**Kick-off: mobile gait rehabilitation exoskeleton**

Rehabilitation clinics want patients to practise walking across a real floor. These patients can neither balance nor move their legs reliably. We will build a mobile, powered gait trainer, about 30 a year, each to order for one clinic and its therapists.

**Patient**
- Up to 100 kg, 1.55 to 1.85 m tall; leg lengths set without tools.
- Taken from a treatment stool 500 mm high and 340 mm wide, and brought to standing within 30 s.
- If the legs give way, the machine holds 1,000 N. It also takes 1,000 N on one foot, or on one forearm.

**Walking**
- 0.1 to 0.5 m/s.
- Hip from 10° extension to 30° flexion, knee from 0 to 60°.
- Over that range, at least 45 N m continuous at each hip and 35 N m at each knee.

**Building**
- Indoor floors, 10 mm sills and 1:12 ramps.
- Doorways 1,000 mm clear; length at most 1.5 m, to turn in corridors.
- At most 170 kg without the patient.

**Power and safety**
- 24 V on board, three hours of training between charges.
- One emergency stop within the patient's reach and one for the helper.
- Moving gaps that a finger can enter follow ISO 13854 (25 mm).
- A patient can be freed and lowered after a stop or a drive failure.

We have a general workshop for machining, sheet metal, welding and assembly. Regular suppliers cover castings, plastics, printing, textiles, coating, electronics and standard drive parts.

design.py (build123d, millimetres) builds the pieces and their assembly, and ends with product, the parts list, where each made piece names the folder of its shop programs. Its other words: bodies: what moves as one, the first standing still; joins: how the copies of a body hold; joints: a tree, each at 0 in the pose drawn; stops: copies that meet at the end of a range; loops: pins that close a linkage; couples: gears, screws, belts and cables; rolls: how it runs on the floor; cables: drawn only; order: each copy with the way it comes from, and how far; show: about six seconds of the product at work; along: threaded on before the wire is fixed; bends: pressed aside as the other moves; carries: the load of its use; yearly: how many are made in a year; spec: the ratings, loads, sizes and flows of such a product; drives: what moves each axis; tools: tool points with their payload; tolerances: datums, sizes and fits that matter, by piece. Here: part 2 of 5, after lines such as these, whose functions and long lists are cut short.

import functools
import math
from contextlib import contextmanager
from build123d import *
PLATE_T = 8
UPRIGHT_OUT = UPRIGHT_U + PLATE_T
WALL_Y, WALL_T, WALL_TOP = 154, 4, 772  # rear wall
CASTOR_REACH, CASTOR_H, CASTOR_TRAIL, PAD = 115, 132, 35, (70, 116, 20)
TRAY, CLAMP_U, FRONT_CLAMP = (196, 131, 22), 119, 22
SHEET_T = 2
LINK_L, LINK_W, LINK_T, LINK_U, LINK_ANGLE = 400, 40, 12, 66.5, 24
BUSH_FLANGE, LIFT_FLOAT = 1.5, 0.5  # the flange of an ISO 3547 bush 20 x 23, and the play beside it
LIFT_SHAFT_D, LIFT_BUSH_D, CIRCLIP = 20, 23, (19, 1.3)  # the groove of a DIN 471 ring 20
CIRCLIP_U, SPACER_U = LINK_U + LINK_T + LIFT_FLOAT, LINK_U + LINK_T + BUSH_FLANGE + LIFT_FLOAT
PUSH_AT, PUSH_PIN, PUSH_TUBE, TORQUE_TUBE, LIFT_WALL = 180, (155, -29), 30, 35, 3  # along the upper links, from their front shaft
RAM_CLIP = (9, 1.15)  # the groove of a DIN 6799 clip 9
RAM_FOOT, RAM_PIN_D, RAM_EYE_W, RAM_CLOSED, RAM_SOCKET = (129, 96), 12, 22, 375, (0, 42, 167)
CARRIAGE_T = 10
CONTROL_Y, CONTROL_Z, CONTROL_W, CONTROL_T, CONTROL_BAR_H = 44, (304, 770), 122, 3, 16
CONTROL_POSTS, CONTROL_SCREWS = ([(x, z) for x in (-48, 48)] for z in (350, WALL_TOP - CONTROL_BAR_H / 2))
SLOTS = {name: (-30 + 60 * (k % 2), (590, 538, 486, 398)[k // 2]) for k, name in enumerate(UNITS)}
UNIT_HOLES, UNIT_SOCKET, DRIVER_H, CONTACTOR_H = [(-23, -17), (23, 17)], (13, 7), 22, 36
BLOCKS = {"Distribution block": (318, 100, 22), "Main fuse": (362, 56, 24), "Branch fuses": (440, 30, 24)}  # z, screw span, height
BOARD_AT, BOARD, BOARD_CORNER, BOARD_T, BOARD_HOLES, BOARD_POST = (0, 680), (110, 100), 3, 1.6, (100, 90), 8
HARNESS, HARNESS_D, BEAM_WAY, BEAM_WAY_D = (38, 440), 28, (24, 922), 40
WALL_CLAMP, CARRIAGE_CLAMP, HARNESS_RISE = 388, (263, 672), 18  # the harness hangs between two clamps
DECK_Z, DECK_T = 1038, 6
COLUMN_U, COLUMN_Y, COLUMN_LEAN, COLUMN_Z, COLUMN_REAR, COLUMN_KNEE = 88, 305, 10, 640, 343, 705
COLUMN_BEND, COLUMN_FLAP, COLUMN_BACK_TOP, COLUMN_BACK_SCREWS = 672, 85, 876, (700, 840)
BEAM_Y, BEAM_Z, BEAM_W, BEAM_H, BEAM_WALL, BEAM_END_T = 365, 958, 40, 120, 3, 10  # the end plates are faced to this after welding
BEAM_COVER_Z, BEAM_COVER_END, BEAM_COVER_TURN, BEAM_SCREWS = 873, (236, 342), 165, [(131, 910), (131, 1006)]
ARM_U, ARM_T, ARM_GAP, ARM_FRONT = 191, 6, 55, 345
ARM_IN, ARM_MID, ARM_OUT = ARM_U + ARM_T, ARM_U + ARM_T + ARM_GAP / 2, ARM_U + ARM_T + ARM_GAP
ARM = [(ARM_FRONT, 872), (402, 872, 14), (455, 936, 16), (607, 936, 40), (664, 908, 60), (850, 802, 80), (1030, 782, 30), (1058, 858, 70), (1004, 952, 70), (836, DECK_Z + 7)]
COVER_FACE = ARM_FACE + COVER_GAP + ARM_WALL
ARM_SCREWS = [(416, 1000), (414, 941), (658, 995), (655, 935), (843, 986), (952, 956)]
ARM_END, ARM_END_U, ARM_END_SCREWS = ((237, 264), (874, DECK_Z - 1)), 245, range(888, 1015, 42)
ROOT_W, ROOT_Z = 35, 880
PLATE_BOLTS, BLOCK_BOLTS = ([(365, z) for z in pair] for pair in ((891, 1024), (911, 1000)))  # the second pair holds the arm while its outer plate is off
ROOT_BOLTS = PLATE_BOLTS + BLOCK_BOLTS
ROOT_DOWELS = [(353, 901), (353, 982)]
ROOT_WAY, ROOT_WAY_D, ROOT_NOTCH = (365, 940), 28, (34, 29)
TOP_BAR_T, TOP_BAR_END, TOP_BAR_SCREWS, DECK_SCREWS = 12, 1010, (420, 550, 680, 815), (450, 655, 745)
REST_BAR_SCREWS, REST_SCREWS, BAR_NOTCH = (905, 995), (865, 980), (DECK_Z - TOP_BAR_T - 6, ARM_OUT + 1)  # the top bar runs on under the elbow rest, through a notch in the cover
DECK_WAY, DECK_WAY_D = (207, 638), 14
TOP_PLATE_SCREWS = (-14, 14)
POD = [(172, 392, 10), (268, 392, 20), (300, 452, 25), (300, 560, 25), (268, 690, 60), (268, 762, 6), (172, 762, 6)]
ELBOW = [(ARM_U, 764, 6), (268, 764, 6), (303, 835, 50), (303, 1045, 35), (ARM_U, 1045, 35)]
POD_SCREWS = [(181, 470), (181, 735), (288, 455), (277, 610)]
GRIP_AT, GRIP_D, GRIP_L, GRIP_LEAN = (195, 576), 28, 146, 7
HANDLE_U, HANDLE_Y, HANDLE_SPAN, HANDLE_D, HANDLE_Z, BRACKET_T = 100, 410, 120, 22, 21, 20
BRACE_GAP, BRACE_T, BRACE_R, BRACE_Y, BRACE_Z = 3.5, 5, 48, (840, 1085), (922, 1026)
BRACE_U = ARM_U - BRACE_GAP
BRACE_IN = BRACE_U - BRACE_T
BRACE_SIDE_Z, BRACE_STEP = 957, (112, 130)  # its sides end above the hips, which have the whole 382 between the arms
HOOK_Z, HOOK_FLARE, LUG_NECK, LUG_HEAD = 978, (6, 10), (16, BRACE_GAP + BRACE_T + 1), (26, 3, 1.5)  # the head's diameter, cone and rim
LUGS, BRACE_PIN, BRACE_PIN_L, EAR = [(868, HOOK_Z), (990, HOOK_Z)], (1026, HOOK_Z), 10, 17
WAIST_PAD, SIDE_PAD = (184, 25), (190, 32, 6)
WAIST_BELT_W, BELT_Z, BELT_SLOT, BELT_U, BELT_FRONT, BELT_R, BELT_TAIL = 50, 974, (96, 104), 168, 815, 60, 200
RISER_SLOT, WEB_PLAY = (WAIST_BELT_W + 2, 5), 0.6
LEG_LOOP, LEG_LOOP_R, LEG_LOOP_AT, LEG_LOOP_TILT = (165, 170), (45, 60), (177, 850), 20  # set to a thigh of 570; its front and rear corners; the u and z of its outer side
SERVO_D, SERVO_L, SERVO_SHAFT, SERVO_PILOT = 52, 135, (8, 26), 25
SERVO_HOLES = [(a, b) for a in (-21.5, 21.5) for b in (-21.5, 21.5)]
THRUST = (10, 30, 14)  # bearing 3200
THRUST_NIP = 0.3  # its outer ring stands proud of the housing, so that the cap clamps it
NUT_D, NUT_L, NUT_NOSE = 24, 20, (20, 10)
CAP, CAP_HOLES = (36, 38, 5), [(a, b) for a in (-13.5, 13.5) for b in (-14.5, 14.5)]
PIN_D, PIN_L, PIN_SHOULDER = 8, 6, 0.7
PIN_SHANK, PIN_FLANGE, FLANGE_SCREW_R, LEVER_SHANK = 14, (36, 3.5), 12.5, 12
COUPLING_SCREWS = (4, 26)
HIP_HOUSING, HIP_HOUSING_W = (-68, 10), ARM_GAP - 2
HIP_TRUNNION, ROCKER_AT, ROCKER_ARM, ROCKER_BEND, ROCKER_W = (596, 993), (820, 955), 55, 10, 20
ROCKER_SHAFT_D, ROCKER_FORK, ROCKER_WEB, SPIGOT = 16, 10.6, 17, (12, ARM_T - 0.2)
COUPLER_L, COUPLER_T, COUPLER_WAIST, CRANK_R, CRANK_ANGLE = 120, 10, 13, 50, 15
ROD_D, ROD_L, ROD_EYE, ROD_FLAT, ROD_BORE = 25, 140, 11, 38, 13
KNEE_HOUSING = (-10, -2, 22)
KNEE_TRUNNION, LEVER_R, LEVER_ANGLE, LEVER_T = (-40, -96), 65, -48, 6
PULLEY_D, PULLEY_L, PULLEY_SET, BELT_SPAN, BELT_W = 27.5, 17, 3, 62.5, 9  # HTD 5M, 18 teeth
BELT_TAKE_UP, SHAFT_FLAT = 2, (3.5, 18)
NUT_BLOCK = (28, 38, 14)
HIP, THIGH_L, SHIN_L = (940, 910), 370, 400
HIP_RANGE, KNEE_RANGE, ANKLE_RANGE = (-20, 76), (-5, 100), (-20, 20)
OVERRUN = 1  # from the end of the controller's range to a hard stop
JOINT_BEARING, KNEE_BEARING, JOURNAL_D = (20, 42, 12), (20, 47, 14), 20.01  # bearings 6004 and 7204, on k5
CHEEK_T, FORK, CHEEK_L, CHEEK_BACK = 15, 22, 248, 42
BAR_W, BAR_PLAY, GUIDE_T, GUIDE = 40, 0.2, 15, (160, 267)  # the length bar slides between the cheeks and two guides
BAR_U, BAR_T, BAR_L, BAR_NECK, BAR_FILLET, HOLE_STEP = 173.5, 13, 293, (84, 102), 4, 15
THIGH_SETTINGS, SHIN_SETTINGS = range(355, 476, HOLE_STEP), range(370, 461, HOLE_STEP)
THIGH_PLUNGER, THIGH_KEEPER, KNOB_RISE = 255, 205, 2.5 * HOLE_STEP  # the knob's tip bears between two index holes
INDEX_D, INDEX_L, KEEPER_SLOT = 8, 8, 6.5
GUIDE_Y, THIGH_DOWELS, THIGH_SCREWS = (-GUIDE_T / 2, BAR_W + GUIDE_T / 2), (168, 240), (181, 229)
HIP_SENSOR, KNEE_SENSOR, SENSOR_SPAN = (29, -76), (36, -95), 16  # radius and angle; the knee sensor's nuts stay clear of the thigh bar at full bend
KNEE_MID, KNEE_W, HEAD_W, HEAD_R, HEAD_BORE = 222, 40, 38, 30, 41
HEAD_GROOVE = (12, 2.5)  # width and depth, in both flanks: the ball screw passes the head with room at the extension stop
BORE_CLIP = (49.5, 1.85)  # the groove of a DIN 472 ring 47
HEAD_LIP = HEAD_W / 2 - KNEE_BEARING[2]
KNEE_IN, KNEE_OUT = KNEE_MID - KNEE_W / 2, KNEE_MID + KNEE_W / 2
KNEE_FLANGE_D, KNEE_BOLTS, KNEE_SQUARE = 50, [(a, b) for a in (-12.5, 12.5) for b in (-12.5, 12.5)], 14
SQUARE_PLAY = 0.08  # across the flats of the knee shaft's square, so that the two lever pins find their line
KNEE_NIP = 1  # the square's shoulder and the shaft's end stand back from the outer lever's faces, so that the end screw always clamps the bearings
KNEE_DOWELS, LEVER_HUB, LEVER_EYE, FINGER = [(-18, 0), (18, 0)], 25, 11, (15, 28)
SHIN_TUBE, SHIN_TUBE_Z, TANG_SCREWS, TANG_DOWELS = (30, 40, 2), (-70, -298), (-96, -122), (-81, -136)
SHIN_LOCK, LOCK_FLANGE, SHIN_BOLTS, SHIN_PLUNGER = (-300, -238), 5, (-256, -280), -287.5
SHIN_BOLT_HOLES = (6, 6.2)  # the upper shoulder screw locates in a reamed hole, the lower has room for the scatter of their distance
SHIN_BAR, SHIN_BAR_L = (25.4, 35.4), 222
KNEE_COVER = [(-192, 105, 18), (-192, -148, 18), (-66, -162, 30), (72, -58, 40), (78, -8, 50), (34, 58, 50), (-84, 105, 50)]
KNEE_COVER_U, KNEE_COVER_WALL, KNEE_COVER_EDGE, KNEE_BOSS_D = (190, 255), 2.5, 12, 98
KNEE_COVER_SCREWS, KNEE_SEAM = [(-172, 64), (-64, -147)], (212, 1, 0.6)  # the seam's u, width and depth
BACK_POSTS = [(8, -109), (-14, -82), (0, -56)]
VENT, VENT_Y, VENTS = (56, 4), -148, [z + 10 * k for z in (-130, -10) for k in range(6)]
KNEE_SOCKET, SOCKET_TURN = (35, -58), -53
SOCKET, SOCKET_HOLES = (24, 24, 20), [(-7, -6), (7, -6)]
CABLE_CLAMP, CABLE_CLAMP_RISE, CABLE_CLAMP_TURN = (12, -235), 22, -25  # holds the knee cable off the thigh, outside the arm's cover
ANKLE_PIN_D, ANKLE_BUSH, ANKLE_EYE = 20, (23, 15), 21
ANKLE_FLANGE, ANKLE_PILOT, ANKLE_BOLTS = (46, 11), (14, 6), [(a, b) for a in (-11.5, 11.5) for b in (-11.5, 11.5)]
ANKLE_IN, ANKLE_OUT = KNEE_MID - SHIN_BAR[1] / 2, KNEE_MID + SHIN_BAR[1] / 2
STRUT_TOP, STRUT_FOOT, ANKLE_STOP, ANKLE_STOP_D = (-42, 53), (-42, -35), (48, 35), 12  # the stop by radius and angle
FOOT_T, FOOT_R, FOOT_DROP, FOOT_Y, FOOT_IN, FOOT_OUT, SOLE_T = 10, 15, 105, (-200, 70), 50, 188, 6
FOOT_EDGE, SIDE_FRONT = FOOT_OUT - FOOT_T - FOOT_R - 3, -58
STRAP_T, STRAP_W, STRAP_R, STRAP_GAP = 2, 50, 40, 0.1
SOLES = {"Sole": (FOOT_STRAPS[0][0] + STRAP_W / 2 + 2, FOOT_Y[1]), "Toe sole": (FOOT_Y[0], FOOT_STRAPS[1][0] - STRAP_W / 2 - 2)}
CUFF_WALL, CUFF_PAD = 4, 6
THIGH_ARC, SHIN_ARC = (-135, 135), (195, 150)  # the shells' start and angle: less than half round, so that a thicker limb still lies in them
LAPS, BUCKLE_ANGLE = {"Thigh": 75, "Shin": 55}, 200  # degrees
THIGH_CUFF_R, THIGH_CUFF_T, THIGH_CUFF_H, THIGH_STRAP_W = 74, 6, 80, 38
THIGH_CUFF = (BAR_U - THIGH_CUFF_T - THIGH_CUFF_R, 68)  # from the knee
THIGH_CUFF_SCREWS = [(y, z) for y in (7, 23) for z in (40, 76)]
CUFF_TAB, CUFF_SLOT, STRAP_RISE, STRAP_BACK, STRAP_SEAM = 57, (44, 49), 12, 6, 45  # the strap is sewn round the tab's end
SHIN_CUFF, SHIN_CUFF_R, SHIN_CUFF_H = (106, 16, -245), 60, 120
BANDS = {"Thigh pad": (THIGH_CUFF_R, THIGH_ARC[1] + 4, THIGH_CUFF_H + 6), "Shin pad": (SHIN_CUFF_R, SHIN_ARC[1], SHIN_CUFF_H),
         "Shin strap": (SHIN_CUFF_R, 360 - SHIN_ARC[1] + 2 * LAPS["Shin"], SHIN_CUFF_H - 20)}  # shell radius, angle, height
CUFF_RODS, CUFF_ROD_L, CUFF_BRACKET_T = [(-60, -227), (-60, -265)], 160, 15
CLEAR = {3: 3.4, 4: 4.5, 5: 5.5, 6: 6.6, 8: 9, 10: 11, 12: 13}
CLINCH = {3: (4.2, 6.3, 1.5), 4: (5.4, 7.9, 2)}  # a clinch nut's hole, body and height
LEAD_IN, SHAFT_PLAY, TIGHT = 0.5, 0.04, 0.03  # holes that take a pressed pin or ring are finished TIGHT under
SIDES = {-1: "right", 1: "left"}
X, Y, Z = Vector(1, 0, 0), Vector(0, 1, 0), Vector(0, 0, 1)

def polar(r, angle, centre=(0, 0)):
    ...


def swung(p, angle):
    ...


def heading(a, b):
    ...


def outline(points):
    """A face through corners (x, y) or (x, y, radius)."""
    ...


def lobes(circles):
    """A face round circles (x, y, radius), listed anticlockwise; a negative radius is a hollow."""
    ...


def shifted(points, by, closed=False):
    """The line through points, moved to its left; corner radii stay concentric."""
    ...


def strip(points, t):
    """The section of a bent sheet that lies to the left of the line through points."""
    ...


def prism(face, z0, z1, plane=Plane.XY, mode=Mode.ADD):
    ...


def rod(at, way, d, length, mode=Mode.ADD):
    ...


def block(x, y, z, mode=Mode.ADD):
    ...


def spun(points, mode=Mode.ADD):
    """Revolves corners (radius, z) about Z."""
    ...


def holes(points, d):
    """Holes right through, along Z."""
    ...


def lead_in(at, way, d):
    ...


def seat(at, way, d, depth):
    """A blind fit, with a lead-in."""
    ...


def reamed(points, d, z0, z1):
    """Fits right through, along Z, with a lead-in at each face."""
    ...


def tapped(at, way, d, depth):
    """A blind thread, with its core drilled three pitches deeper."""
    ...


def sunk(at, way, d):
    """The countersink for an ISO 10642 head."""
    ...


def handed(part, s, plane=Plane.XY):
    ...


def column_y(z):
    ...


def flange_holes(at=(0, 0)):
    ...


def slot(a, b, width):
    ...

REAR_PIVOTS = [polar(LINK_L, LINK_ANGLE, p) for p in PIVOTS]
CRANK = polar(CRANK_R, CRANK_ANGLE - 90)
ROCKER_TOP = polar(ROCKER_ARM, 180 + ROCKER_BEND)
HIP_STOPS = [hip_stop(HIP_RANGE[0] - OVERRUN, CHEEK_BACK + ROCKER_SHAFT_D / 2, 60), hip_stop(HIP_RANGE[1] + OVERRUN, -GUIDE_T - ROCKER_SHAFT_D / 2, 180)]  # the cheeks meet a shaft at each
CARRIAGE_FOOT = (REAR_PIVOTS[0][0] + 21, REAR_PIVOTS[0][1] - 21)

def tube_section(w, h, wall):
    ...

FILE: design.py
def make_castor_pad():
    with BuildPart() as pad:
        prism(lobes([(0, PAD[0] - PAD[1] - 12, PAD[0] / 2 - 12), (0, 0, PAD[0] / 2)]), 0, PAD[2])
        holes([(0, 0)], 12)
    return pad.part


def make_battery_tray():
    """. Its four sides are bent up."""
    with BuildPart() as tray:
        for plane, length, width in ((Plane.XZ, *TRAY[:2]), (Plane.YZ, *TRAY[1::-1])):
            half = length / 2 + SHEET_T
            prism(strip([(-half, TRAY[2]), (-half, 0, 2 * SHEET_T), (half, 0, 2 * SHEET_T), (half, TRAY[2])], SHEET_T), 12 - width / 2, width / 2 - 12, plane)
    return tray.part


def make_battery_clamp():
    with BuildPart() as bar:
        with BuildSketch():
            RectangleRounded(2 * CLAMP_U + 16, 20, 4)
        extrude(amount=PLATE_T)
        holes([(s * CLAMP_U, 0) for s in SIDES], CLEAR[6])
    return bar.part


# ================================================================ lift
def make_lift_link():
    with BuildPart() as link:
        prism(lobes([(0, 0, LINK_W / 2), (LINK_L, 0, LINK_W / 2)]), 0, LINK_T)
        reamed([(0, 0), (LINK_L, 0)], LIFT_BUSH_D, 0, LINK_T)
    return link.part


def make_torque_tube():
    """Joins a pair of links round their front shaft."""
    with BuildPart() as tube:
        rod((0, 0, -LINK_U), Z, TORQUE_TUBE, 2 * LINK_U)
        holes([(0, 0)], TORQUE_TUBE - 2 * LIFT_WALL)
    return tube.part


def make_push_tube():
    with BuildPart() as tube:
        prism(tube_section(PUSH_TUBE, PUSH_TUBE, LIFT_WALL), -LINK_U, LINK_U)
    return tube.part


def make_push_lug():
    """About its pin; it is welded round the push tube's lower front corner."""
    x, y, seam = PUSH_AT - PUSH_TUBE / 2 - PUSH_PIN[0], -PUSH_PIN[1] - PUSH_TUBE / 2, PUSH_TUBE - 5
    with BuildPart() as lug:
        prism(outline([(-14, -14, 14), (8, -14, 14), (x + seam, y - 4), (x + seam, y), (x, y), (x, y + seam), (x - 4, y + seam), (-14, 8, 14)]), 0, PLATE_T)
        reamed([(0, 0)], RAM_PIN_D, 0, PLATE_T)
    return lug.part


def make_front_shaft():
    """Tapped at its ends for retaining washers."""
    r, half = (LIFT_SHAFT_D - SHAFT_PLAY) / 2, UPRIGHT_OUT - 0.1
    with BuildPart() as shaft:
        spun([(0, -half), (r - 1, -half), (r, -half + 1), (r, half - 1), (r - 1, half), (0, half)])
        for s in SIDES:
            tapped((0, 0, s * half), -s * Z, 8, 17)
    return shaft.part


def make_rear_shaft():
    r, g = (LIFT_SHAFT_D - SHAFT_PLAY) / 2, CIRCLIP_U
    end = [(r, g), (CIRCLIP[0] / 2, g), (CIRCLIP[0] / 2, g + CIRCLIP[1]), (r, g + CIRCLIP[1]), (r, g + 3), (r - 1, g + 4), (0, g + 4)]
    with BuildPart() as shaft:
        spun([(a, -b) for a, b in end[::-1]] + end)
    return shaft.part


def make_ring(bore, outside, length):
    """A turned spacer."""
    with BuildPart() as ring:
        spun([(bore / 2, 0), (outside / 2 - 0.3, 0), (outside / 2, 0.3), (outside / 2, length - 0.3), (outside / 2 - 0.3, length), (bore / 2, length)])
    return ring.part


RAM_PIN_L = RAM_EYE_W + 1 + 2 * PLATE_T
RAM_GROOVE = RAM_PIN_L + 0.6


def make_ram_pin():
    """A headed pin with a groove for a DIN 6799 clip 9."""
    r, g, (groove, width) = (RAM_PIN_D - SHAFT_PLAY) / 2, -RAM_GROOVE, RAM_CLIP
    with BuildPart() as pin:
        spun([(0, 3), (7.5, 3), (8, 2.5), (8, 0), (r, 0), (r, g), (groove / 2, g), (groove / 2, g - width), (r, g - width), (r, g - 3.3), (r - 0.7, g - 4), (0, g - 4)])
    return pin.part


def make_carriage_plate():
    front, bottom, top = BEAM_Y - BEAM_W / 2, BEAM_Z - BEAM_H / 2, BEAM_Z + BEAM_H / 2
    rear, (y0, z0) = COLUMN_REAR - SHEET_T, CARRIAGE_FOOT
    edge = [(y0 - 36, z0, 20), (y0 - SHEET_T - 0.5, z0, 20), (rear, COLUMN_BEND + 1, 20), (rear, bottom - 19, 2), (front + BEAM_W, bottom - 16, 5), (front + BEAM_W, bottom), (front, bottom), (front, top), (column_y(top) + 6, top, 5), (column_y(COLUMN_Z) + 6, COLUMN_Z, 30)]
    with BuildPart() as plate:
        prism(outline(edge), 0, CARRIAGE_T)
        reamed(REAR_PIVOTS, LIFT_SHAFT_D, 0, CARRIAGE_T)
        holes([CARRIAGE_CLAMP], 6)
        for z in COLUMN_BACK_SCREWS:
            tapped((rear, z, CARRIAGE_T / 2), -X, 4, 8)
    return plate.part


def make_cross_beam():
    """Along X, as in the robot, about its own middle."""
    half = ARM_U - BEAM_END_T
    with BuildPart() as beam:
        prism(tube_section(BEAM_W, BEAM_H, BEAM_WALL), -half, half, Plane.YZ)
        for s in SIDES:
            for u, z in BEAM_SCREWS:
                rod((s * u, -BEAM_W / 2, z - BEAM_Z), Y, 3, BEAM_WALL, Mode.SUBTRACT)
            rod((s * BEAM_WAY[0], -BEAM_W / 2, BEAM_WAY[1] - BEAM_Z), Y, BEAM_WAY_D, BEAM_WALL, Mode.SUBTRACT)  # the harness enters here
    return beam.part


def make_beam_end():
    with BuildPart() as plate:
        prism(outline([(ARM_FRONT - 4, ROOT_Z, 4), (BEAM_Y + BEAM_W / 2 + 6, ROOT_Z, 4), (BEAM_Y + BEAM_W / 2 + 6, DECK_Z - 3, 4), (ARM_FRONT - 4, DECK_Z - 3, 4)]), 0, BEAM_END_T)
        holes(ROOT_BOLTS, 8)
        reamed(ROOT_DOWELS, 6, 0, BEAM_END_T)
        holes([ROOT_WAY], ROOT_WAY_D + 1)
    return plate.part


def make_control_plate():
    """x is the robot's x, y its z."""
    with BuildPart() as plate:
        with BuildSketch():
            with Locations((0, sum(CONTROL_Z) / 2)):
                RectangleRounded(CONTROL_W, CONTROL_Z[1] - CONTROL_Z[0], 5)
        extrude(amount=CONTROL_T)
        holes(CONTROL_POSTS + CONTROL_SCREWS, CLEAR[5])
        holes(UNIT_SCREWS + board_holes(BOARD_AT), 3)
        holes([(s * HARNESS[0], HARNESS[1]) for s in SIDES], HARNESS_D)
    return plate.part


UNIT_SCREWS = [(x + a, z + b) for x, z in SLOTS.values() for a, b in UNIT_HOLES] + [(s * span / 2, z) for z, span, _ in BLOCKS.values() for s in SIDES]


def board_holes(centre=(0, 0)):
    return [(centre[0] + a * BOARD_HOLES[0] / 2, centre[1] + b * BOARD_HOLES[1] / 2) for a in (-1, 0, 1) for b in SIDES]


def make_control_post():
    length = WALL_Y - CONTROL_Y - CONTROL_T
    with BuildPart() as post:
        spun([(0, 0), (5.5, 0), (6, 0.5), (6, length - 0.5), (5.5, length), (0, length)])
        tapped((0, 0, 0), Z, 5, 11)
        tapped((0, 0, length), -Z, 5, 11)
    return post.part


def make_control_board():
    with BuildPart() as board:
        with BuildSketch():
            RectangleRounded(*BOARD, BOARD_CORNER)
        extrude(amount=BOARD_T)
        holes(board_holes(), 3.2)
    return board.part


# ================================================================ arms, hidden by their covers
def arm_plate_edge(inset):
    edge = shifted(ARM, inset)
    top = edge[-2][0] + (DECK_Z - edge[-2][1]) / math.tan(math.radians(heading(*edge[-2:])))
    return [(ARM_FRONT, edge[0][1])] + edge[1:-1] + [(top, DECK_Z, 20), (ARM_FRONT, DECK_Z)]


def arm_plate(edge, bolts):
    with BuildPart() as plate:
        prism(outline(edge), 0, ARM_T)
        reamed([HIP_TRUNNION], PIN_SHANK, 0, ARM_T)
        holes(flange_holes(HIP_TRUNNION), 4)
        reamed(ARM_SHAFTS, SPIGOT[0], 0, ARM_T)
        holes(bolts, CLEAR[8])
        holes(BAR_SCREWS, CLEAR[4])
    return plate.part


ARM_SHAFTS = [HIP, ROCKER_AT, *HIP_STOPS]
BAR_SCREWS, REAR_BAR_SCREWS = ([(y, DECK_Z - TOP_BAR_T / 2) for y in row] for row in (TOP_BAR_SCREWS, REST_BAR_SCREWS))


def make_inner_plate():
    """. Closes the arm toward the patient; its rear stands up under the elbow rest, and carries the waist brace."""
    edge = arm_plate_edge(-3)
    edge[-3:-1] = [(BRACE_PIN[0] + EAR, DECK_Z, 4)]
    with BuildPart() as plate:
        add(arm_plate(edge, ROOT_BOLTS))
        reamed(ROOT_DOWELS, 6, 0, ARM_T)
        reamed(LUGS, SPIGOT[0], 0, ARM_T)
        holes(REAR_BAR_SCREWS, CLEAR[4])
        holes([ROOT_WAY], ROOT_WAY_D)
        holes([BRACE_PIN], 12)
    return plate.part


def make_outer_plate(s):
    with BuildPart() as plate:
        add(arm_plate(arm_plate_edge(7), PLATE_BOLTS))
        for points, d in ((PLATE_BOLTS, 8), (BAR_SCREWS, 4)):
            for at in points:
                sunk((*at, ARM_T), -Z, d)
        holes(ARM_SCREWS, 4)
        prism(outline([(470, 968, 12), (560, 968, 12), (560, 1008, 12), (470, 1008, 12)]), 0, ARM_T, mode=Mode.SUBTRACT)  # lets the motor's heat out
    return handed(plate.part, s)


def make_root_block():
    """Closes the arm's front end; its notch leads the cables in from the beam."""
    rear, way = ARM_FRONT + ROOT_W, ROOT_WAY[1]
    with BuildPart() as root:
        block((ARM_FRONT, rear), (ROOT_Z, DECK_Z), (-ARM_GAP / 2, ARM_GAP / 2))
        block((rear - ROOT_NOTCH[1], rear), (way - ROOT_NOTCH[0] / 2, way + ROOT_NOTCH[0] / 2), (-ARM_GAP, ARM_GAP), Mode.SUBTRACT)
        holes(ROOT_BOLTS, CLEAR[8])
        for s in SIDES:
            for at in ROOT_DOWELS:
                seat((*at, s * ARM_GAP / 2), -s * Z, 6 - TIGHT, 16)
            for at in BLOCK_BOLTS:
                sunk((*at, s * ARM_GAP / 2), -s * Z, 8)
            for z in ARM_END_SCREWS:
                tapped((ARM_FRONT, z, s * (ARM_END_U - ARM_MID)), X, 3, 6)
        for u in TOP_PLATE_SCREWS:
            tapped((ARM_FRONT + 7, DECK_Z, u), -Y, 4, 9)
    return root.part


def make_top_bar():
    """Along Y as in the robot, about its own centre line; z = 0 is its top."""
    with BuildPart() as bar:
        block((-ARM_GAP / 2, ARM_GAP / 2), (ARM_FRONT + ROOT_W, TOP_BAR_END), (-TOP_BAR_T, 0))
        for s in SIDES:
            for y in TOP_BAR_SCREWS + REST_BAR_SCREWS:
                tapped((s * ARM_GAP / 2, y, -TOP_BAR_T / 2), -s * X, 4, 10)
        holes([(0, y) for y in DECK_SCREWS + REST_SCREWS], 5)
        holes([(s * (ARM_MID - DECK_WAY[0]), DECK_WAY[1]) for s in SIDES], DECK_WAY_D)
    return bar.part


def make_deck_plate(s):
    with BuildPart() as plate:
        prism(outline(POD[:5] + [(*POD[5][:2], 40)] + ELBOW[2:] + [(ARM_U, POD[6][1] + 28, 20), (POD[6][0], POD[6][1] + 4, 6)]), 0, DECK_T)
        holes([(ARM_MID, y) for y in DECK_SCREWS + REST_SCREWS], CLEAR[5])
        for y in REST_SCREWS:
            sunk((ARM_MID, y, DECK_T), -Z, 5)
        holes(POD_SCREWS, CLEAR[4])
        holes([DECK_WAY], DECK_WAY_D)
        holes([GRIP_AT], CLEAR[8])
        sunk((*GRIP_AT, 0), Z, 8)
    return handed(plate.part, s, Plane.YZ)


def make_top_plate():
    half = [(BEAM_COVER_TURN, COLUMN_Y, 70), (BEAM_COVER_END[0], BEAM_COVER_END[1] - 16, 20), (BEAM_COVER_END[0], ARM_FRONT, 2), (COVER_FACE, ARM_FRONT, 4), (COVER_FACE, POD[0][1] - 1, 2), (POD[0][0] - 1, POD[0][1] - 1, 4), (POD[0][0] - 1, HANDLE_Y + 22, 10)]
    with BuildPart() as plate:
        prism(outline(half + [(-p[0], *p[1:]) for p in half[::-1]]), 0, DECK_T)
        holes([(s * ARM_MID + u, ARM_FRONT + 7) for s in SIDES for u in TOP_PLATE_SCREWS], CLEAR[4])
        holes([(s * HANDLE_U + e * HANDLE_SPAN / 2, HANDLE_Y) for s in SIDES for e in SIDES], CLEAR[5])
    return plate.part


def make_grip():
    """Its foot is mitred to stand on the deck plate; the pod keeps it from turning."""
    r, upright = GRIP_D / 2, (0, *polar(1, 90 - GRIP_LEAN))
    with BuildPart() as grip:
        spun([(0, -r), (r, -r), (r, GRIP_L, 5), (0, GRIP_L)])
        split(bisect_by=Plane((0, 0, 0), z_dir=upright))
        tapped((0, 0, 0), upright, 8, 17)
    return grip.part


def make_brace_lug():
    """. A headed stud that a hook of the brace hangs on; the cone under its head leads the hook in. z = 0 is the inner plate's face."""
    (neck, length), (head, cone, rim), spigot = LUG_NECK, LUG_HEAD, (SPIGOT[0] - SHAFT_PLAY) / 2
    end = -length - cone - rim
    with BuildPart() as lug:
        spun([(0, SPIGOT[1]), (spigot - 0.4, SPIGOT[1]), (spigot, SPIGOT[1] - 0.4), (spigot, 0), (neck / 2, 0), (neck / 2, -length), (head / 2, -length - cone), (head / 2, end + 0.8), (head / 2 - 0.8, end), (0, end)])
        tapped((0, 0, SPIGOT[1]), -Z, 5, 10)
    return lug.part


def make_brace():
    """The waist brace's frame; lies as in the robot, open to the front. Its four hooks open downward, so that the patient's weight seats them."""
    (front, back), low, half, (flare, mouth) = BRACE_Y, BRACE_SIDE_Z, LUG_NECK[0] / 2 + 0.3, HOOK_FLARE
    across = Plane.YZ.offset(-ARM_U)
    with BuildPart() as brace:
        prism(strip([(-BRACE_IN, front), (-BRACE_IN, back, BRACE_R), (BRACE_IN, back, BRACE_R), (BRACE_IN, front)], BRACE_T), *BRACE_Z)
        for s in SIDES:
            prism(outline([(s * BRACE_STEP[0], BRACE_Z[0]), (s * BRACE_STEP[1], low), (s * ARM_U, low), (s * ARM_U, BRACE_Z[0])]), -back - BRACE_T, -front, Plane.XZ, Mode.SUBTRACT)
            u, reach = s * sum(BELT_SLOT) / 2, WAIST_BELT_W / 2 + 1
            prism(slot((u, BELT_Z - reach), (u, BELT_Z + reach), BELT_SLOT[1] - BELT_SLOT[0]), -back - BRACE_T, -back, Plane.XZ, Mode.SUBTRACT)
        fillet(brace.edges().group_by(Axis.Y)[0].filter_by(Axis.X), 8)
        for y, z in LUGS:
            top = z + LUG_NECK[0] / 2
            prism(outline([(y - half - flare, low), (y - half, low + mouth), (y - half, top, half), (y + half, top, half), (y + half, low + mouth), (y + half + flare, low)]), 0, 2 * ARM_U, across, Mode.SUBTRACT)
        with BuildSketch(across):
            with Locations((HIP[0], HOOK_Z)):
                RectangleRounded(*RISER_SLOT, 1.5)
            with Locations(BRACE_PIN):
                Circle(INDEX_D / 2 + 1)
        extrude(amount=2 * ARM_U, mode=Mode.SUBTRACT)
    return brace.part


def make_waist_pad():
    """. A thicker one takes up a slimmer patient."""
    with BuildPart() as pad:
        with BuildSketch():
            RectangleRounded(WAIST_PAD[0], BRACE_Z[1] - BRACE_Z[0], 15)
        extrude(amount=WAIST_PAD[1])
    return pad.part


def make_side_pad():
    """. Lines a side of the brace, and stands higher than the lugs' heads."""
    with BuildPart() as pad:
        with BuildSketch():
            RectangleRounded(*SIDE_PAD[:2], 8)
        extrude(amount=SIDE_PAD[2])
    return pad.part


LOOP_FRONT = STRAP_T - LEG_LOOP[1] / 2


def make_leg_loop():
    """Goes right round the top of a thigh, and opens and is set at its buckle; its outer side lies on x = 0."""
    (front, rear), over = LEG_LOOP_R, STRAP_T + STRAP_GAP
    outer, inner = -STRAP_T, STRAP_T - LEG_LOOP[0]
    line = [(outer - front - 5, LOOP_FRONT), (inner, LOOP_FRONT, front), (inner, -LOOP_FRONT, rear), (outer, -LOOP_FRONT, rear), (outer, LOOP_FRONT - over, front), (inner - over, LOOP_FRONT - over, front + over), (inner - over, 0)]
    with BuildPart() as leg:
        prism(strip(line, STRAP_T), -WAIST_BELT_W / 2, WAIST_BELT_W / 2)
    return leg.part


def make_riser():
    """. Is doubled through a slot of the brace and drawn in round its lower edge; both its ends are box-stitched to a leg loop; x, y are the robot's u, z."""
    top, low, half = HOOK_Z - RISER_SLOT[1] / 2 + WEB_PLAY, BRACE_SIDE_Z + 2, WAIST_BELT_W / 2
    inside, outside = BRACE_IN - WEB_PLAY, BRACE_U + WEB_PLAY
    ends = [[polar(along, 90 + LEG_LOOP_TILT, polar(-depth, LEG_LOOP_TILT, LEG_LOOP_AT)) for along in (-half, half + 4)] for depth in (STRAP_T, 0)]
    line = [ends[0][0], (*ends[0][1], 10), (inside, low, 10), (inside, top, STRAP_T), (outside, top, STRAP_T), (outside, low, 10), (*ends[1][1], 10), ends[1][0]]
    with BuildPart() as riser:
        prism(strip(line, STRAP_T), -half, half)
    return riser.part


def band(r, t, start, angle, height):
    """A curved strip about Z, from the inside radius r."""
    with BuildPart() as part:
        revolve(Rot(0, 0, start) * (Plane.XZ * outline([(r, -height / 2), (r + t, -height / 2), (r + t, height / 2), (r, height / 2)])), Axis.Z, angle)
    return part.part


def make_waist_belt():
    """. Goes right round the patient and through the brace's two slots; its tail is drawn through a buckle."""
    u, back, over = BELT_SLOT[0] + STRAP_T, BRACE_Y[1] + BRACE_T, STRAP_T + STRAP_GAP
    side = [(u, back, STRAP_T), (u, back - 20, 8), (BELT_U, back - 82, 30)]
    line = [(BELT_TAIL / 2, BELT_FRONT), (-BELT_U, BELT_FRONT, BELT_R), *[(-p[0], *p[1:]) for p in side[::-1]], *side, (BELT_U, BELT_FRONT - over, BELT_R), (-BELT_TAIL / 2, BELT_FRONT - over)]
    with BuildPart() as belt:
        prism(strip(line, STRAP_T), -WAIST_BELT_W / 2, WAIST_BELT_W / 2)
    return belt.part


# ================================================================ screw drives; Z runs along the screw, from the trunnions, which lie along Y
COUPLING_Z = HIP_HOUSING[0] + 12


def make_hip_housing():
    a0, a1, half = HIP_HOUSING[0], HIP_HOUSING[1] - THRUST_NIP, HIP_HOUSING_W / 2
    with BuildPart() as housing:
        block((-SERVO_D / 2, SERVO_D / 2), (-half, half), (a0, a1))
        holes([(0, 0)], SERVO_PILOT)
        seat((0, 0, a1), -Z, THRUST[1], THRUST[2] - THRUST_NIP)
        lead_in((0, 0, a0), Z, SERVO_PILOT)
        for at in CAP_HOLES:
            tapped((*at, a1), -Z, 4, 9)
        for at in SERVO_HOLES:
            tapped((*at, a0), Z, 4, 9)
        for s in SIDES:
            seat((0, s * half, 0), -s * Y, 10, 7)
        for z in COUPLING_SCREWS:  # a straight key reaches each of the coupling's clamp screws
            rod((SERVO_D / 2, 0, COUPLING_Z + z), -X, 18, 20, Mode.SUBTRACT)
    return housing.part


def motor_slots():
    """For the pilot and the four screws: the motor slides away from the ball screw to tension the belt."""
    return [slot((a - BELT_SPAN - BELT_TAKE_UP, b), (a - BELT_SPAN + BELT_TAKE_UP, b), width) for a, b, width in [(0, 0, SERVO_PILOT + 0.1)] + [(*p, CLEAR[4]) for p in SERVO_HOLES]]


def make_knee_housing():
    """The motor stands on its foot, along -X from the screw."""
    a0, a1, a2 = *KNEE_HOUSING[:2], KNEE_HOUSING[2] - THRUST_NIP
    x, y, half = CAP[0] / 2, CAP[1] / 2, SERVO_D / 2
    near, far = (e * (half + 2 * BELT_TAKE_UP) - BELT_SPAN for e in (1, -1))
    with BuildPart() as housing:
        prism(outline([(x, -y, 2), (x, y, 2), (-x - 6, y, 8), (near, half, 8), (far, half, 3), (far, -half, 3), (near, -half, 8), (-x - 6, -y, 8)]), a0, a1)
        prism(outline([(x, -y, 2), (x, y, 2), (-x, y, 2), (-x, -y, 2)]), a1, a2)
        holes([(0, 0)], 23)
        seat((0, 0, a2), -Z, THRUST[1], THRUST[2] - THRUST_NIP)
        for face in motor_slots():
            prism(face, a0, a1, mode=Mode.SUBTRACT)
        for at in CAP_HOLES:
            tapped((*at, a2), -Z, 4, 8)
        for s in SIDES:
            seat((0, s * y, 0), -s * Y, 10, 6.5)
    return housing.part


def make_bearing_cap():
    with BuildPart() as cap:
        with BuildSketch():
            RectangleRounded(CAP[0], CAP[1], 3)
        extrude(amount=CAP[2])
        holes([(0, 0)], 24)
        holes(CAP_HOLES, CLEAR[4])
    return cap.part


def make_push_rod():
    """Screws on the ball nut's nose and encloses the screw; z = 0 is its eye."""
    r = ROD_D / 2
    with BuildPart() as push:
        spun([(NUT_NOSE[0] / 2, -ROD_L), (r - 0.5, -ROD_L), (r, -ROD_L + 0.5), (r, -ROD_FLAT), (10, 2.5 - ROD_FLAT), (10, ROD_EYE - 2), (8, ROD_EYE), (0, ROD_EYE), (0, -ROD_FLAT - 3), (ROD_BORE / 2, -ROD_FLAT - 3), (ROD_BORE / 2, 15 - ROD_L), (9.5, 15 - ROD_L), (9.5, 11 - ROD_L), (NUT_NOSE[0] / 2, 11 - ROD_L)])
        for s in SIDES:
            block((-20, 20), sorted((s * COUPLER_T / 2, s * 20)), (-ROD_FLAT, 20), Mode.SUBTRACT)
            seat((0, s * COUPLER_T / 2, 0), -s * Y, 12, COUPLER_T)
    return push.part


def make_nut_block():
    """Bronze; the ball nut screws into it, and it swings on the lever's pins."""
    with BuildPart() as nut:
        Box(*NUT_BLOCK)
        holes([(0, 0)], NUT_NOSE[0])
        for s in SIDES:
            seat((0, s * NUT_BLOCK[1] / 2, 0), -s * Y, PIN_D, NUT_BLOCK[1] / 2)
    return nut.part


def journal(z):
    """The end of a pin that a trunnion bush runs on, from its shoulder at z."""
    r = (PIN_D - TIGHT) / 2
    return [(r, z), (r, z + PIN_L - 0.5), (r - 0.5, z + PIN_L), (0, z + PIN_L)]


def make_trunnion_pin():
    """Its shank locates it in a plate, and its screwed flange takes the tilt; z = 0 is the plate's outer face."""
    (d, t), shank, shoulder = PIN_FLANGE, (PIN_SHANK - 0.02) / 2, ARM_T + PIN_SHOULDER
    with BuildPart() as pin:
        spun([(0, -t), (d / 2 - 0.5, -t), (d / 2, 0.5 - t), (d / 2, 0), (shank, 0), (shank, shoulder - 0.4), (shank - 0.4, shoulder), *journal(shoulder)])
        holes(flange_holes(), CLEAR[4])
        for at in flange_holes():
            sunk((*at, -t), Z, 4)
    return pin.part

def make_lever_pin():
    """Pressed into a steel lever as far as its collar, which keeps it from walking out; z = 0 is the lever's face."""
    shank, collar = (LEVER_SHANK + TIGHT) / 2, LEVER_SHANK / 2 + 1.5
    with BuildPart() as pin:
        spun([(0, -LEVER_T), (shank - 0.5, -LEVER_T), (shank, 0.5 - LEVER_T), (shank, 0), (collar, 0), (collar, PIN_SHOULDER), *journal(PIN_SHOULDER)])
    return pin.part


def rocker_fork(s):
    r = ROCKER_FORK / 2
    return lobes([(s * (ROCKER_WEB + r), 0, r), (s * (ROCKER_ARM + 20), 0, r)])


def make_rocker():
    """The coupler's end lies along X; forked at both ends."""
    ends = [(ROCKER_ARM, 0), ROCKER_TOP]
    with BuildPart() as rocker:
        prism(lobes([(*ends[1], 11), (0, 0, 16), (*ends[0], 11), (0, 0, 16)]), -ROCKER_W / 2, ROCKER_W / 2)
        for s in SIDES:
            prism(rocker_fork(s), -40, 40, Plane.XZ, Mode.SUBTRACT)
        reamed(ends, 10 - TIGHT, -ROCKER_W / 2, ROCKER_W / 2)
        reamed([(0, 0)], ROCKER_SHAFT_D + 2, -ROCKER_W / 2, ROCKER_W / 2)
    return rocker.part


def make_coupler():
    """Waisted for the end of the thigh bar, which rises under it in sitting."""
    reach, r = 20, 20
    y = COUPLER_WAIST / 2 + r
    with BuildPart() as coupler:
        prism(lobes([(0, 0, 11), (reach, -y, -r), (COUPLER_L - reach, -y, -r), (COUPLER_L, 0, 11), (COUPLER_L - reach, y, -r), (reach, y, -r)]), -COUPLER_T / 2, COUPLER_T / 2)
        reamed([(0, 0), (COUPLER_L, 0)], 12, -COUPLER_T / 2, COUPLER_T / 2)
    return coupler.part


def arm_shaft(r, middle=()):
    """Stands between the arm's plates, on a spigot through each."""
    half, spigot, end = ARM_GAP / 2, (SPIGOT[0] - SHAFT_PLAY) / 2, ARM_GAP / 2 + SPIGOT[1]
    side = [*middle, (r, half - 0.5), (r - 0.5, half), (spigot, half), (spigot, end - 0.4), (spigot - 0.4, end), (0, end)]
    with BuildPart() as shaft:
        spun([(a, -b) for a, b in side[::-1]] + side)
        for s in SIDES:
            tapped((0, 0, s * end), -s * Z, 5, 14)
    return shaft.part


def make_rocker_shaft():
    """Two more are the hip's stops."""
    return arm_shaft((ROCKER_SHAFT_D - SHAFT_PLAY) / 2)


# ================================================================ legs; plates are drawn with x, y = the link's y, z, about its upper joint
def make_hip_shaft():
    return arm_shaft(JOURNAL_D / 2, [(12.5, FORK / 2), (JOURNAL_D / 2, FORK / 2)])


def sensor_holes(r, angle):
    return [polar(SENSOR_SPAN / 2, angle + s * 90, polar(r, angle)) for s in SIDES]


def make_thigh_cheek(s):
    """z = 0 faces the fork, and holds the bearing's seat."""
    y0, y1 = -GUIDE_T, BAR_W + GUIDE_T
    fixings = [(y, -r) for y in GUIDE_Y for r in THIGH_SCREWS]
    with BuildPart() as cheek:
        prism(outline([(y0, -CHEEK_L, 4), (y1, -CHEEK_L, 4), (y1, 10 - GUIDE[0], 30), (CHEEK_BACK, 40 - GUIDE[0], 30), (CHEEK_BACK, 28, CHEEK_BACK), (-28, 28, 28), (-28, -16, 28), (y0, -42, 30)]), 0, CHEEK_T)
        holes([(0, 0)], 36)
        seat((0, 0, 0), Z, JOINT_BEARING[1] - TIGHT, JOINT_BEARING[2])
        reamed([CRANK], 10 - TIGHT, 0, CHEEK_T)
        reamed([(y, -r) for y in GUIDE_Y for r in THIGH_DOWELS], 6 - TIGHT, 0, CHEEK_T)
        holes(fixings, CLEAR[5])
        for at in fixings:
            sunk((*at, CHEEK_T), -Z, 5)
        holes([(BAR_W / 2, -THIGH_KEEPER), CABLE_CLAMP], 6)
        for at in sensor_holes(*HIP_SENSOR):
            tapped((*at, 0), Z, 3, 7)
    return handed(cheek.part, s)


def make_thigh_guide(lock):
    """. Two close the fork and guide the length bar; the rear one carries the index plunger and the clamping knob."""
    with BuildPart() as guide:
        block((-GUIDE_T / 2, GUIDE_T / 2), (-GUIDE[1], -GUIDE[0]), (-FORK / 2, FORK / 2))
        holes([(0, -r) for r in THIGH_SCREWS], 5)
        reamed([(0, -r) for r in THIGH_DOWELS], 6 - TIGHT, -FORK / 2, FORK / 2)
        for r in (THIGH_PLUNGER, THIGH_PLUNGER - KNOB_RISE) * lock:
            rod((GUIDE_T / 2, -r, 0), -X, 12, GUIDE_T, Mode.SUBTRACT)
    return guide.part


SHANK = (ARM_MID - BAR_U - (FORK - BAR_PLAY) / 2, ARM_MID - BAR_U + (FORK - BAR_PLAY) / 2)


def thigh_bar_edge():
    rear = BAR_W - BAR_PLAY
    return outline([(rear, BAR_L, 4), (22, BAR_L, 4), (0, BAR_L - 31, 4), (0, 74, 12), (-28, 40, 30), (-28, -28, 28), (28, -28, 28), (32, 64, 12), (rear, 74, 12)])


def thigh_bar_slot():
    """Two keeper screws run in it, so that the leg can't slide out."""
    return slot(*[(BAR_W / 2, length - THIGH_KEEPER) for length in (THIGH_SETTINGS[0], THIGH_SETTINGS[-1])], KEEPER_SLOT)


def make_thigh_bar(s):
    """About the knee, z = 0 toward the leg. Its shank slides in the thigh's fork, and is cranked in to pass the knee cover; a row of index holes sets the length."""
    low, high = BAR_NECK
    with BuildPart() as bar:
        prism(outline([(-40, 0), (high, 0), (high, SHANK[0], BAR_FILLET), (BAR_L + 10, SHANK[0]), (BAR_L + 10, SHANK[1]), (low, SHANK[1]), (low, BAR_T, BAR_FILLET), (-40, BAR_T)]), -50, 50, Plane.YZ)
        prism(thigh_bar_edge(), 0, SHANK[1], mode=Mode.INTERSECT)
        prism(thigh_bar_slot(), 0, SHANK[1], mode=Mode.SUBTRACT)
        reamed([(0, 0)], JOINT_BEARING[0], 0, BAR_T)
        holes(KNEE_BOLTS, CLEAR[6])
        reamed(KNEE_DOWELS, 6, 0, BAR_T)
        holes(THIGH_CUFF_SCREWS, 5)
        for length in THIGH_SETTINGS:
            seat((BAR_W - BAR_PLAY, length - THIGH_PLUNGER, sum(SHANK) / 2), -X, INDEX_D, INDEX_L + 1)
    return handed(bar.part, s)


KNEE_FLANGE_T = KNEE_IN - LEVER_T - BAR_U - BAR_T
KNEE_SHOULDER = KNEE_FLANGE_T + LEVER_T + KNEE_W - KNEE_NIP


def make_knee_shaft():
    """. z = 0 lies on the thigh bar; its square drives the outer lever, and its end screw clamps the bearings' inner rings."""
    r, f, shoulder = KNEE_BEARING[0] / 2, KNEE_FLANGE_T, KNEE_SHOULDER
    end = shoulder + LEVER_T
    with BuildPart() as shaft:
        spun([(0, -6), (r - 0.7, -6), (r - 0.02, -5.3), (r - 0.02, 0), (KNEE_FLANGE_D / 2, 0), (KNEE_FLANGE_D / 2, f), (JOURNAL_D / 2, f), (JOURNAL_D / 2, end - 1), (r - 1, end), (0, end)])
        with BuildSketch(Plane.XY.offset(shoulder)):
            Rectangle(30, 30)
            Rectangle(KNEE_SQUARE - SQUARE_PLAY, KNEE_SQUARE - SQUARE_PLAY, mode=Mode.SUBTRACT)
        extrude(amount=LEVER_T, mode=Mode.SUBTRACT)
        holes(KNEE_BOLTS, CLEAR[6])
        reamed(KNEE_DOWELS, 6 - TIGHT, 0, f)
        tapped((0, 0, end), -Z, 6, 12)
    return shaft.part


LEVER_PIN = polar(LEVER_R, 180 - LEVER_ANGLE)


def make_knee_lever(outer):
    """. The inner lever is dowelled and bolted to the thigh bar, the outer sits on the shaft's square; their tails end the knee's flexion."""
    rear, top = FINGER
    tail = [swung(p, KNEE_RANGE[1] + OVERRUN) for p in ((rear, -15), (rear, -top - 11, 2), (rear + 10, -top - 5, 6), (rear + 9, -5))]
    with BuildPart() as lever:
        prism(lobes([(*LEVER_PIN, LEVER_EYE), (0, 0, LEVER_HUB)]), 0, LEVER_T)
        prism(outline(tail), 0, LEVER_T)
        fillet(lever.edges().filter_by(Axis.Z).sort_by_distance((*tail[0], 0))[0], 2)
        reamed([LEVER_PIN], LEVER_SHANK, 0, LEVER_T)
        if outer:
            block(*[(-KNEE_SQUARE / 2, KNEE_SQUARE / 2)] * 2, (0, LEVER_T), Mode.SUBTRACT)
        else:
            reamed([(0, 0)], JOINT_BEARING[0], 0, LEVER_T)
            holes(KNEE_BOLTS, 6)
            reamed(KNEE_DOWELS, 6 - TIGHT, 0, LEVER_T)
    return lever.part


SHIN_TANG = (SHIN_TUBE[0] - 2 * SHIN_TUBE[2] - 1, SHIN_TUBE[1] - 2 * SHIN_TUBE[2] - 0.4, -145)


def make_shin_head():
    """. Holds the knee's bearings; its tang enters the shin tube."""
    tang, top = SHIN_TANG[0] / 2, SHIN_TUBE_Z[0]
    edge = [(tang, SHIN_TANG[2], 3), (tang, -42, 30), (HEAD_R, -16, 28), (HEAD_R, HEAD_R, HEAD_R)]
    with BuildPart() as head:
        prism(outline(edge + [(-p[0], *p[1:]) for p in edge[::-1]]), -HEAD_W / 2, HEAD_W / 2)
        for s in SIDES:
            block((-30, 30), (-200, top), sorted((s * SHIN_TANG[1] / 2, s * HEAD_W)), Mode.SUBTRACT)
            block(sorted((s * (HEAD_R - HEAD_GROOVE[1]), s * 2 * HEAD_R)), (top, HEAD_R), (-HEAD_GROOVE[0] / 2, HEAD_GROOVE[0] / 2), Mode.SUBTRACT)
        holes([(0, 0)], HEAD_BORE)
        seat((0, 0, -HEAD_W / 2), Z, KNEE_BEARING[1], HEAD_W - HEAD_LIP)
        rod((0, 0, HEAD_LIP - HEAD_W / 2), -Z, *BORE_CLIP, Mode.SUBTRACT)
        holes([(0, z) for z in TANG_SCREWS], 6)
        reamed([(0, z) for z in TANG_DOWELS], 6 - TIGHT, -SHIN_TANG[1] / 2, SHIN_TANG[1] / 2)
    return head.part


def make_knee_cheek():
    """. A pair carries the knee drive's trunnions; its finger meets the lever's flank in extension, and its tail in flexion."""
    flank = 180 - LEVER_ANGLE - KNEE_RANGE[0] + OVERRUN + math.degrees(math.acos((LEVER_HUB - LEVER_EYE) / LEVER_R))
    stop = [polar(along, flank - 90, polar(LEVER_HUB, flank)) for along in (14, 48)]
    (y, z), r = KNEE_TRUNNION, PIN_FLANGE[0] / 2 + 1
    with BuildPart() as cheek:
        prism(outline([(FINGER[0], -FINGER[1], 1), (*stop[0], 3), (*stop[1], 6), (-20, z + r, 8), (y - r, z + r, r), (y - r, z - r, r), (-15, z - r, 8), (-15, SHIN_TANG[2], 6), (FINGER[0], SHIN_TANG[2], 6)]), 0, LEVER_T)
        reamed([KNEE_TRUNNION], PIN_SHANK, 0, LEVER_T)
        holes(flange_holes(KNEE_TRUNNION), 4)
        reamed([(0, z) for z in TANG_DOWELS], 6, 0, LEVER_T)
        holes([(0, z) for z in TANG_SCREWS], CLEAR[6])
        holes(BACK_POSTS, 4)
    return cheek.part


BACK_U = KNEE_COVER_U[0] - SHEET_T


def on_socket(x, y):
    return polar(y, SOCKET_TURN + 90, polar(x, SOCKET_TURN, KNEE_SOCKET))


SOCKET_SCREWS = [on_socket(*at) for at in SOCKET_HOLES]


def make_knee_back():
    """. Closes the knee cover toward the leg."""
    with BuildPart() as back:
        prism(outline(KNEE_COVER), 0, SHEET_T)
        holes([(0, 0)], KNEE_FLANGE_D + 3)
        holes(BACK_POSTS, CLEAR[4])
        holes(KNEE_COVER_SCREWS + sensor_holes(*KNEE_SENSOR), CLINCH[3][0])
        holes(SOCKET_SCREWS, CLEAR[3])
        with BuildSketch():  # air rises past the motor, from the lower vents to the upper
            with Locations(*[(VENT_Y, z) for z in VENTS]):
                SlotOverall(*VENT)
        extrude(amount=SHEET_T, mode=Mode.SUBTRACT)
    return back.part


SHIN_LOCKS = (SHIN_PLUNGER, SHIN_PLUNGER + KNOB_RISE)


def make_shin_tube():
    """Along Z, as on the shin; X points to the rear."""
    with BuildPart() as tube:
        prism(tube_section(*SHIN_TUBE), *SHIN_TUBE_Z[::-1])
        for heights, d in ((TANG_SCREWS, CLEAR[6]), (TANG_DOWELS, 6)):
            for z in heights:
                rod((0, -30, z), Y, d, 60, Mode.SUBTRACT)
        for z, d in zip(SHIN_BOLTS, SHIN_BOLT_HOLES):
            rod((0, -30, z), Y, d, 60, Mode.SUBTRACT)
        for z in SHIN_LOCKS:
            rod((0, 0, z), X, CLEAR[8], 30, Mode.SUBTRACT)
    return tube.part


def make_shin_lock():
    """Straddles the shin tube's mouth from behind, and carries the index plunger and the clamping knob; lies as the tube does."""
    x, y = SHIN_TUBE[0] / 2, SHIN_TUBE[1] / 2
    with BuildPart() as lock:
        block((-x, x + GUIDE_T), (-y - LOCK_FLANGE, y + LOCK_FLANGE), SHIN_LOCK)
        block((-x, x), (-y - 0.05, y + 0.05), SHIN_LOCK, Mode.SUBTRACT)
        for z, d in zip(SHIN_BOLTS, SHIN_BOLT_HOLES):
            rod((0, -30, z), Y, d, 60, Mode.SUBTRACT)
        for z in SHIN_LOCKS:
            rod((x, 0, z), X, 12, GUIDE_T, Mode.SUBTRACT)
    return lock.part


def shin_bar_slot():
    """The shin lock's two screws pass through it, so that the foot can't slide out."""
    return slot((0, SHIN_SETTINGS[0] + SHIN_BOLTS[1]), (0, SHIN_SETTINGS[-1] + SHIN_BOLTS[0]), KEEPER_SLOT)


def make_shin_bar():
    """About the ankle. Slides in the shin tube, where a row of index holes sets the length; its eye holds two bushes, its ears the strut and the stop."""
    y, half, stop = SHIN_BAR[0] / 2, SHIN_BAR[1] / 2, polar(*ANKLE_STOP)
    with BuildPart() as bar:
        prism(lobes([(0, 0, ANKLE_EYE), (*stop, 14), (y + 7, 56, -7), (y - 2, SHIN_BAR_L - 2, 2), (2 - y, SHIN_BAR_L - 2, 2), (-y - 7, STRUT_TOP[1] + 16, -7), (*STRUT_TOP, 9)]), -half, half)
        prism(shin_bar_slot(), -half, half, mode=Mode.SUBTRACT)
        reamed([(0, 0)], ANKLE_BUSH[0], -half, half)
        reamed([stop], ANKLE_STOP_D - TIGHT, -half, half)
        for s in SIDES:
            tapped((*STRUT_TOP, s * half), -s * Z, 6, 9)
        for length in SHIN_SETTINGS:
            seat((y, length + SHIN_PLUNGER, 0), -X, INDEX_D, INDEX_L - 1)
    return bar.part


ANKLE_COLLAR, ANKLE_END = ANKLE_IN - BUSH_FLANGE - 0.1 - FOOT_OUT, ANKLE_OUT + BUSH_FLANGE + 0.2 - FOOT_OUT


def make_ankle_pin():
    """. z = 0 lies on the foot plate's side, which its pilot enters and its flange is screwed to."""
    r, (d, t), pilot = ANKLE_PIN_D / 2 - 0.01, ANKLE_FLANGE, (ANKLE_PILOT[0] - SHAFT_PLAY) / 2
    with BuildPart() as pin:
        spun([(0, -ANKLE_PILOT[1]), (pilot - 0.5, -ANKLE_PILOT[1]), (pilot, 0.5 - ANKLE_PILOT[1]), (pilot, 0), (d / 2, 0), (d / 2, t - 0.5), (d / 2 - 0.5, t), (12.5, t), (12.5, ANKLE_COLLAR),
              (r, ANKLE_COLLAR), (r, ANKLE_END - 0.5), (r - 0.5, ANKLE_END), (0, ANKLE_END)])
        holes(ANKLE_BOLTS, 6)
        tapped((0, 0, ANKLE_END), -Z, 8, 15)
    return pin.part


STOP_SLOT = ANKLE_STOP_D + 1
SIDE_R, SIDE_TURN = ANKLE_STOP[0] + STOP_SLOT / 2 + FOOT_T, ANKLE_STOP[1] + ANKLE_RANGE[1] + 11
FOOT_SIDE = [(SIDE_FRONT, -FOOT_DROP - 1), (SIDE_R, -FOOT_DROP - 1), (SIDE_R, SIDE_R * math.tan(math.radians(SIDE_TURN / 2)), SIDE_R), (*polar(18, SIDE_TURN + 90, polar(SIDE_R, SIDE_TURN)), 14), (-28, 22, 20), (SIDE_FRONT, -24, 15)]
FOOT_SOLE = [(FOOT_IN, FOOT_Y[0], 34), (FOOT_EDGE, FOOT_Y[0], 34), (FOOT_EDGE, FOOT_Y[1], 4), (FOOT_IN + 15, FOOT_Y[1], 35), (FOOT_IN, -45, 200)]


def ankle_slot():
    """Its ends are the ankle's stops."""
    with BuildSketch() as way:
        SlotArc(Edge.make_three_point_arc(*[polar(ANKLE_STOP[0], ANKLE_STOP[1] + a) for a in (ANKLE_RANGE[0] + 0.6, 0, ANKLE_RANGE[1] - 0.6)]), STOP_SLOT)
    return way.face()


def make_foot_plate(s):
    """About the ankle, as on the left foot; its side is bent up to the ankle."""
    with BuildPart() as foot:
        prism(strip([(FOOT_EDGE - 10, -FOOT_DROP), (FOOT_OUT, -FOOT_DROP, FOOT_R + FOOT_T), (FOOT_OUT, 80)], FOOT_T), -100, 100, Plane.XZ)
        prism(outline(FOOT_SIDE), 0, 300, Plane.YZ, Mode.INTERSECT)
        prism(outline(FOOT_SOLE), -FOOT_DROP, FOOT_T - FOOT_DROP)
        prism(ankle_slot(), 0, 300, Plane.YZ, Mode.SUBTRACT)
        seat((FOOT_OUT, 0, 0), -X, ANKLE_PILOT[0], FOOT_T)
        for at in ANKLE_BOLTS:
            rod((0, *at), X, CLEAR[6], 300, Mode.SUBTRACT)
            sunk((FOOT_OUT - FOOT_T, *at), X, 6)
        rod((0, *STRUT_FOOT), X, 6, 300, Mode.SUBTRACT)
    return handed(foot.part, s, Plane.YZ)


def make_sole(name):
    """Rubber under heel and toes; the straps pass between the two."""
    with BuildPart() as sole:
        prism(outline(FOOT_SOLE), 0, SOLE_T)
        block((0, FOOT_OUT), SOLES[name], (0, SOLE_T), Mode.INTERSECT)
    return sole.part


def make_foot_strap(rise):
    """Goes right round the shoe and the foot plate, whose underside is y = 0, and closes on itself by hook and loop."""
    r, over = (FOOT_EDGE - FOOT_IN) / 2 + STRAP_T, STRAP_T + STRAP_GAP
    line = [(STRAP_R - r, rise), (r, rise, STRAP_R), (r, 0, STRAP_T), (-r, 0, STRAP_T), (-r, rise + over, STRAP_R), (r + over, rise + over, STRAP_R + over), (r + over, rise - STRAP_R - 15)]
    with BuildPart() as strap:
        prism(strip(line, STRAP_T), -STRAP_W / 2, STRAP_W / 2)
    return strap.part


def make_thigh_cuff(s):
    """A rolled aluminium band that wraps the front of the thigh, so that only its strap lies behind, above the hollow of the knee; X points to the length bar, which its flat tab lies on."""
    r, start = THIGH_CUFF_R, THIGH_ARC[0]
    with BuildPart() as cuff:
        prism(strip([(r, CUFF_TAB), (r, r * math.tan(math.radians(start / 2)), r), polar(r, start)], THIGH_CUFF_T), -THIGH_CUFF_H / 2, THIGH_CUFF_H / 2)
        fillet(cuff.edges().group_by(Axis.Y)[-1].filter_by(Axis.X), 6)
        with BuildSketch(Plane.YZ.offset(r)):
            with Locations((sum(CUFF_SLOT) / 2, STRAP_RISE)):
                RectangleRounded(CUFF_SLOT[1] - CUFF_SLOT[0], THIGH_STRAP_W + 2, 1)
        extrude(amount=THIGH_CUFF_T, mode=Mode.SUBTRACT)
        for y, z in THIGH_CUFF_SCREWS:
            rod((r, y, z - THIGH_CUFF[1]), X, CLEAR[5], THIGH_CUFF_T, Mode.SUBTRACT)
            sunk((r, y, z - THIGH_CUFF[1]), X, 5)
    return handed(cuff.part, s, Plane.YZ)


def make_thigh_strap():
    """Is sewn round the end of the cuff's tab, goes behind the thigh, and laps over the cuff's front by hook and loop."""
    r, bend = THIGH_CUFF_R + THIGH_CUFF_T + STRAP_T, 2 * STRAP_T
    inside, outside, eye = THIGH_CUFF_R - WEB_PLAY - STRAP_T, r + WEB_PLAY, CUFF_SLOT[1] - WEB_PLAY - STRAP_T
    leave, centre, end = (outside, CUFF_TAB + 3), (0, STRAP_BACK), 360 + THIGH_ARC[0] + LAPS["Thigh"]
    touch = heading(centre, leave) + math.degrees(math.acos(r / math.dist(centre, leave)))
    under = polar(bend + STRAP_GAP, touch + 180, leave)
    fold = polar((inside - under[0]) / math.cos(math.radians(touch + 90)), touch + 90, under)
    arcs = [(*polar(r / math.cos(math.radians((b - a) / 2)), (a + b) / 2, c), r) for a, b, c in ((touch, 180, centre), (180, end, (0, 0)))]
    line = [polar(STRAP_SEAM, touch + 90, under), (*fold, STRAP_T), (inside, eye, bend), (outside, eye, bend), (*leave, bend), *arcs, polar(r, end)]
    with BuildPart() as strap:
        prism(strip(line, STRAP_T), -THIGH_STRAP_W / 2, THIGH_STRAP_W / 2)
    return strap.part


def make_shin_cuff():
    """Wraps the front of the shin and slides on two rods along X."""
    rods = [(y - SHIN_CUFF[1], z - SHIN_CUFF[2]) for y, z in CUFF_RODS]
    with BuildPart() as cuff:
        add(band(SHIN_CUFF_R, CUFF_WALL, *SHIN_ARC, SHIN_CUFF_H))
        prism(outline([(-SHIN_CUFF_R + 6, -31), (-SHIN_CUFF_R + 6, 29), (rods[0][0] - 14, 29, 8), (rods[0][0] - 14, -31, 8)]), -16, 16, Plane.YZ)
        rod((0, 0, -70), Z, 2 * SHIN_CUFF_R, 140, Mode.SUBTRACT)
        for y, z in rods:
            rod((-30, y, z), X, 8.3, 60, Mode.SUBTRACT)
        rod((0, rods[0][0], rods[0][1]), -Y, 6, 20, Mode.SUBTRACT)
    return cuff.part


def make_cuff_pad(name):
    r, angle, height = BANDS[name]
    with BuildPart() as pad:
        add(band(r - CUFF_PAD, CUFF_PAD, 0, angle, height))
    return pad.part


def make_cuff_strap(name):
    """Hook-and-loop webbing that goes round the limb, and laps far over both ends of a cuff's shell."""
    r, angle, height = BANDS[name]
    with BuildPart() as strap:
        add(band(r + CUFF_WALL, STRAP_T, 0, angle, height))
    return strap.part
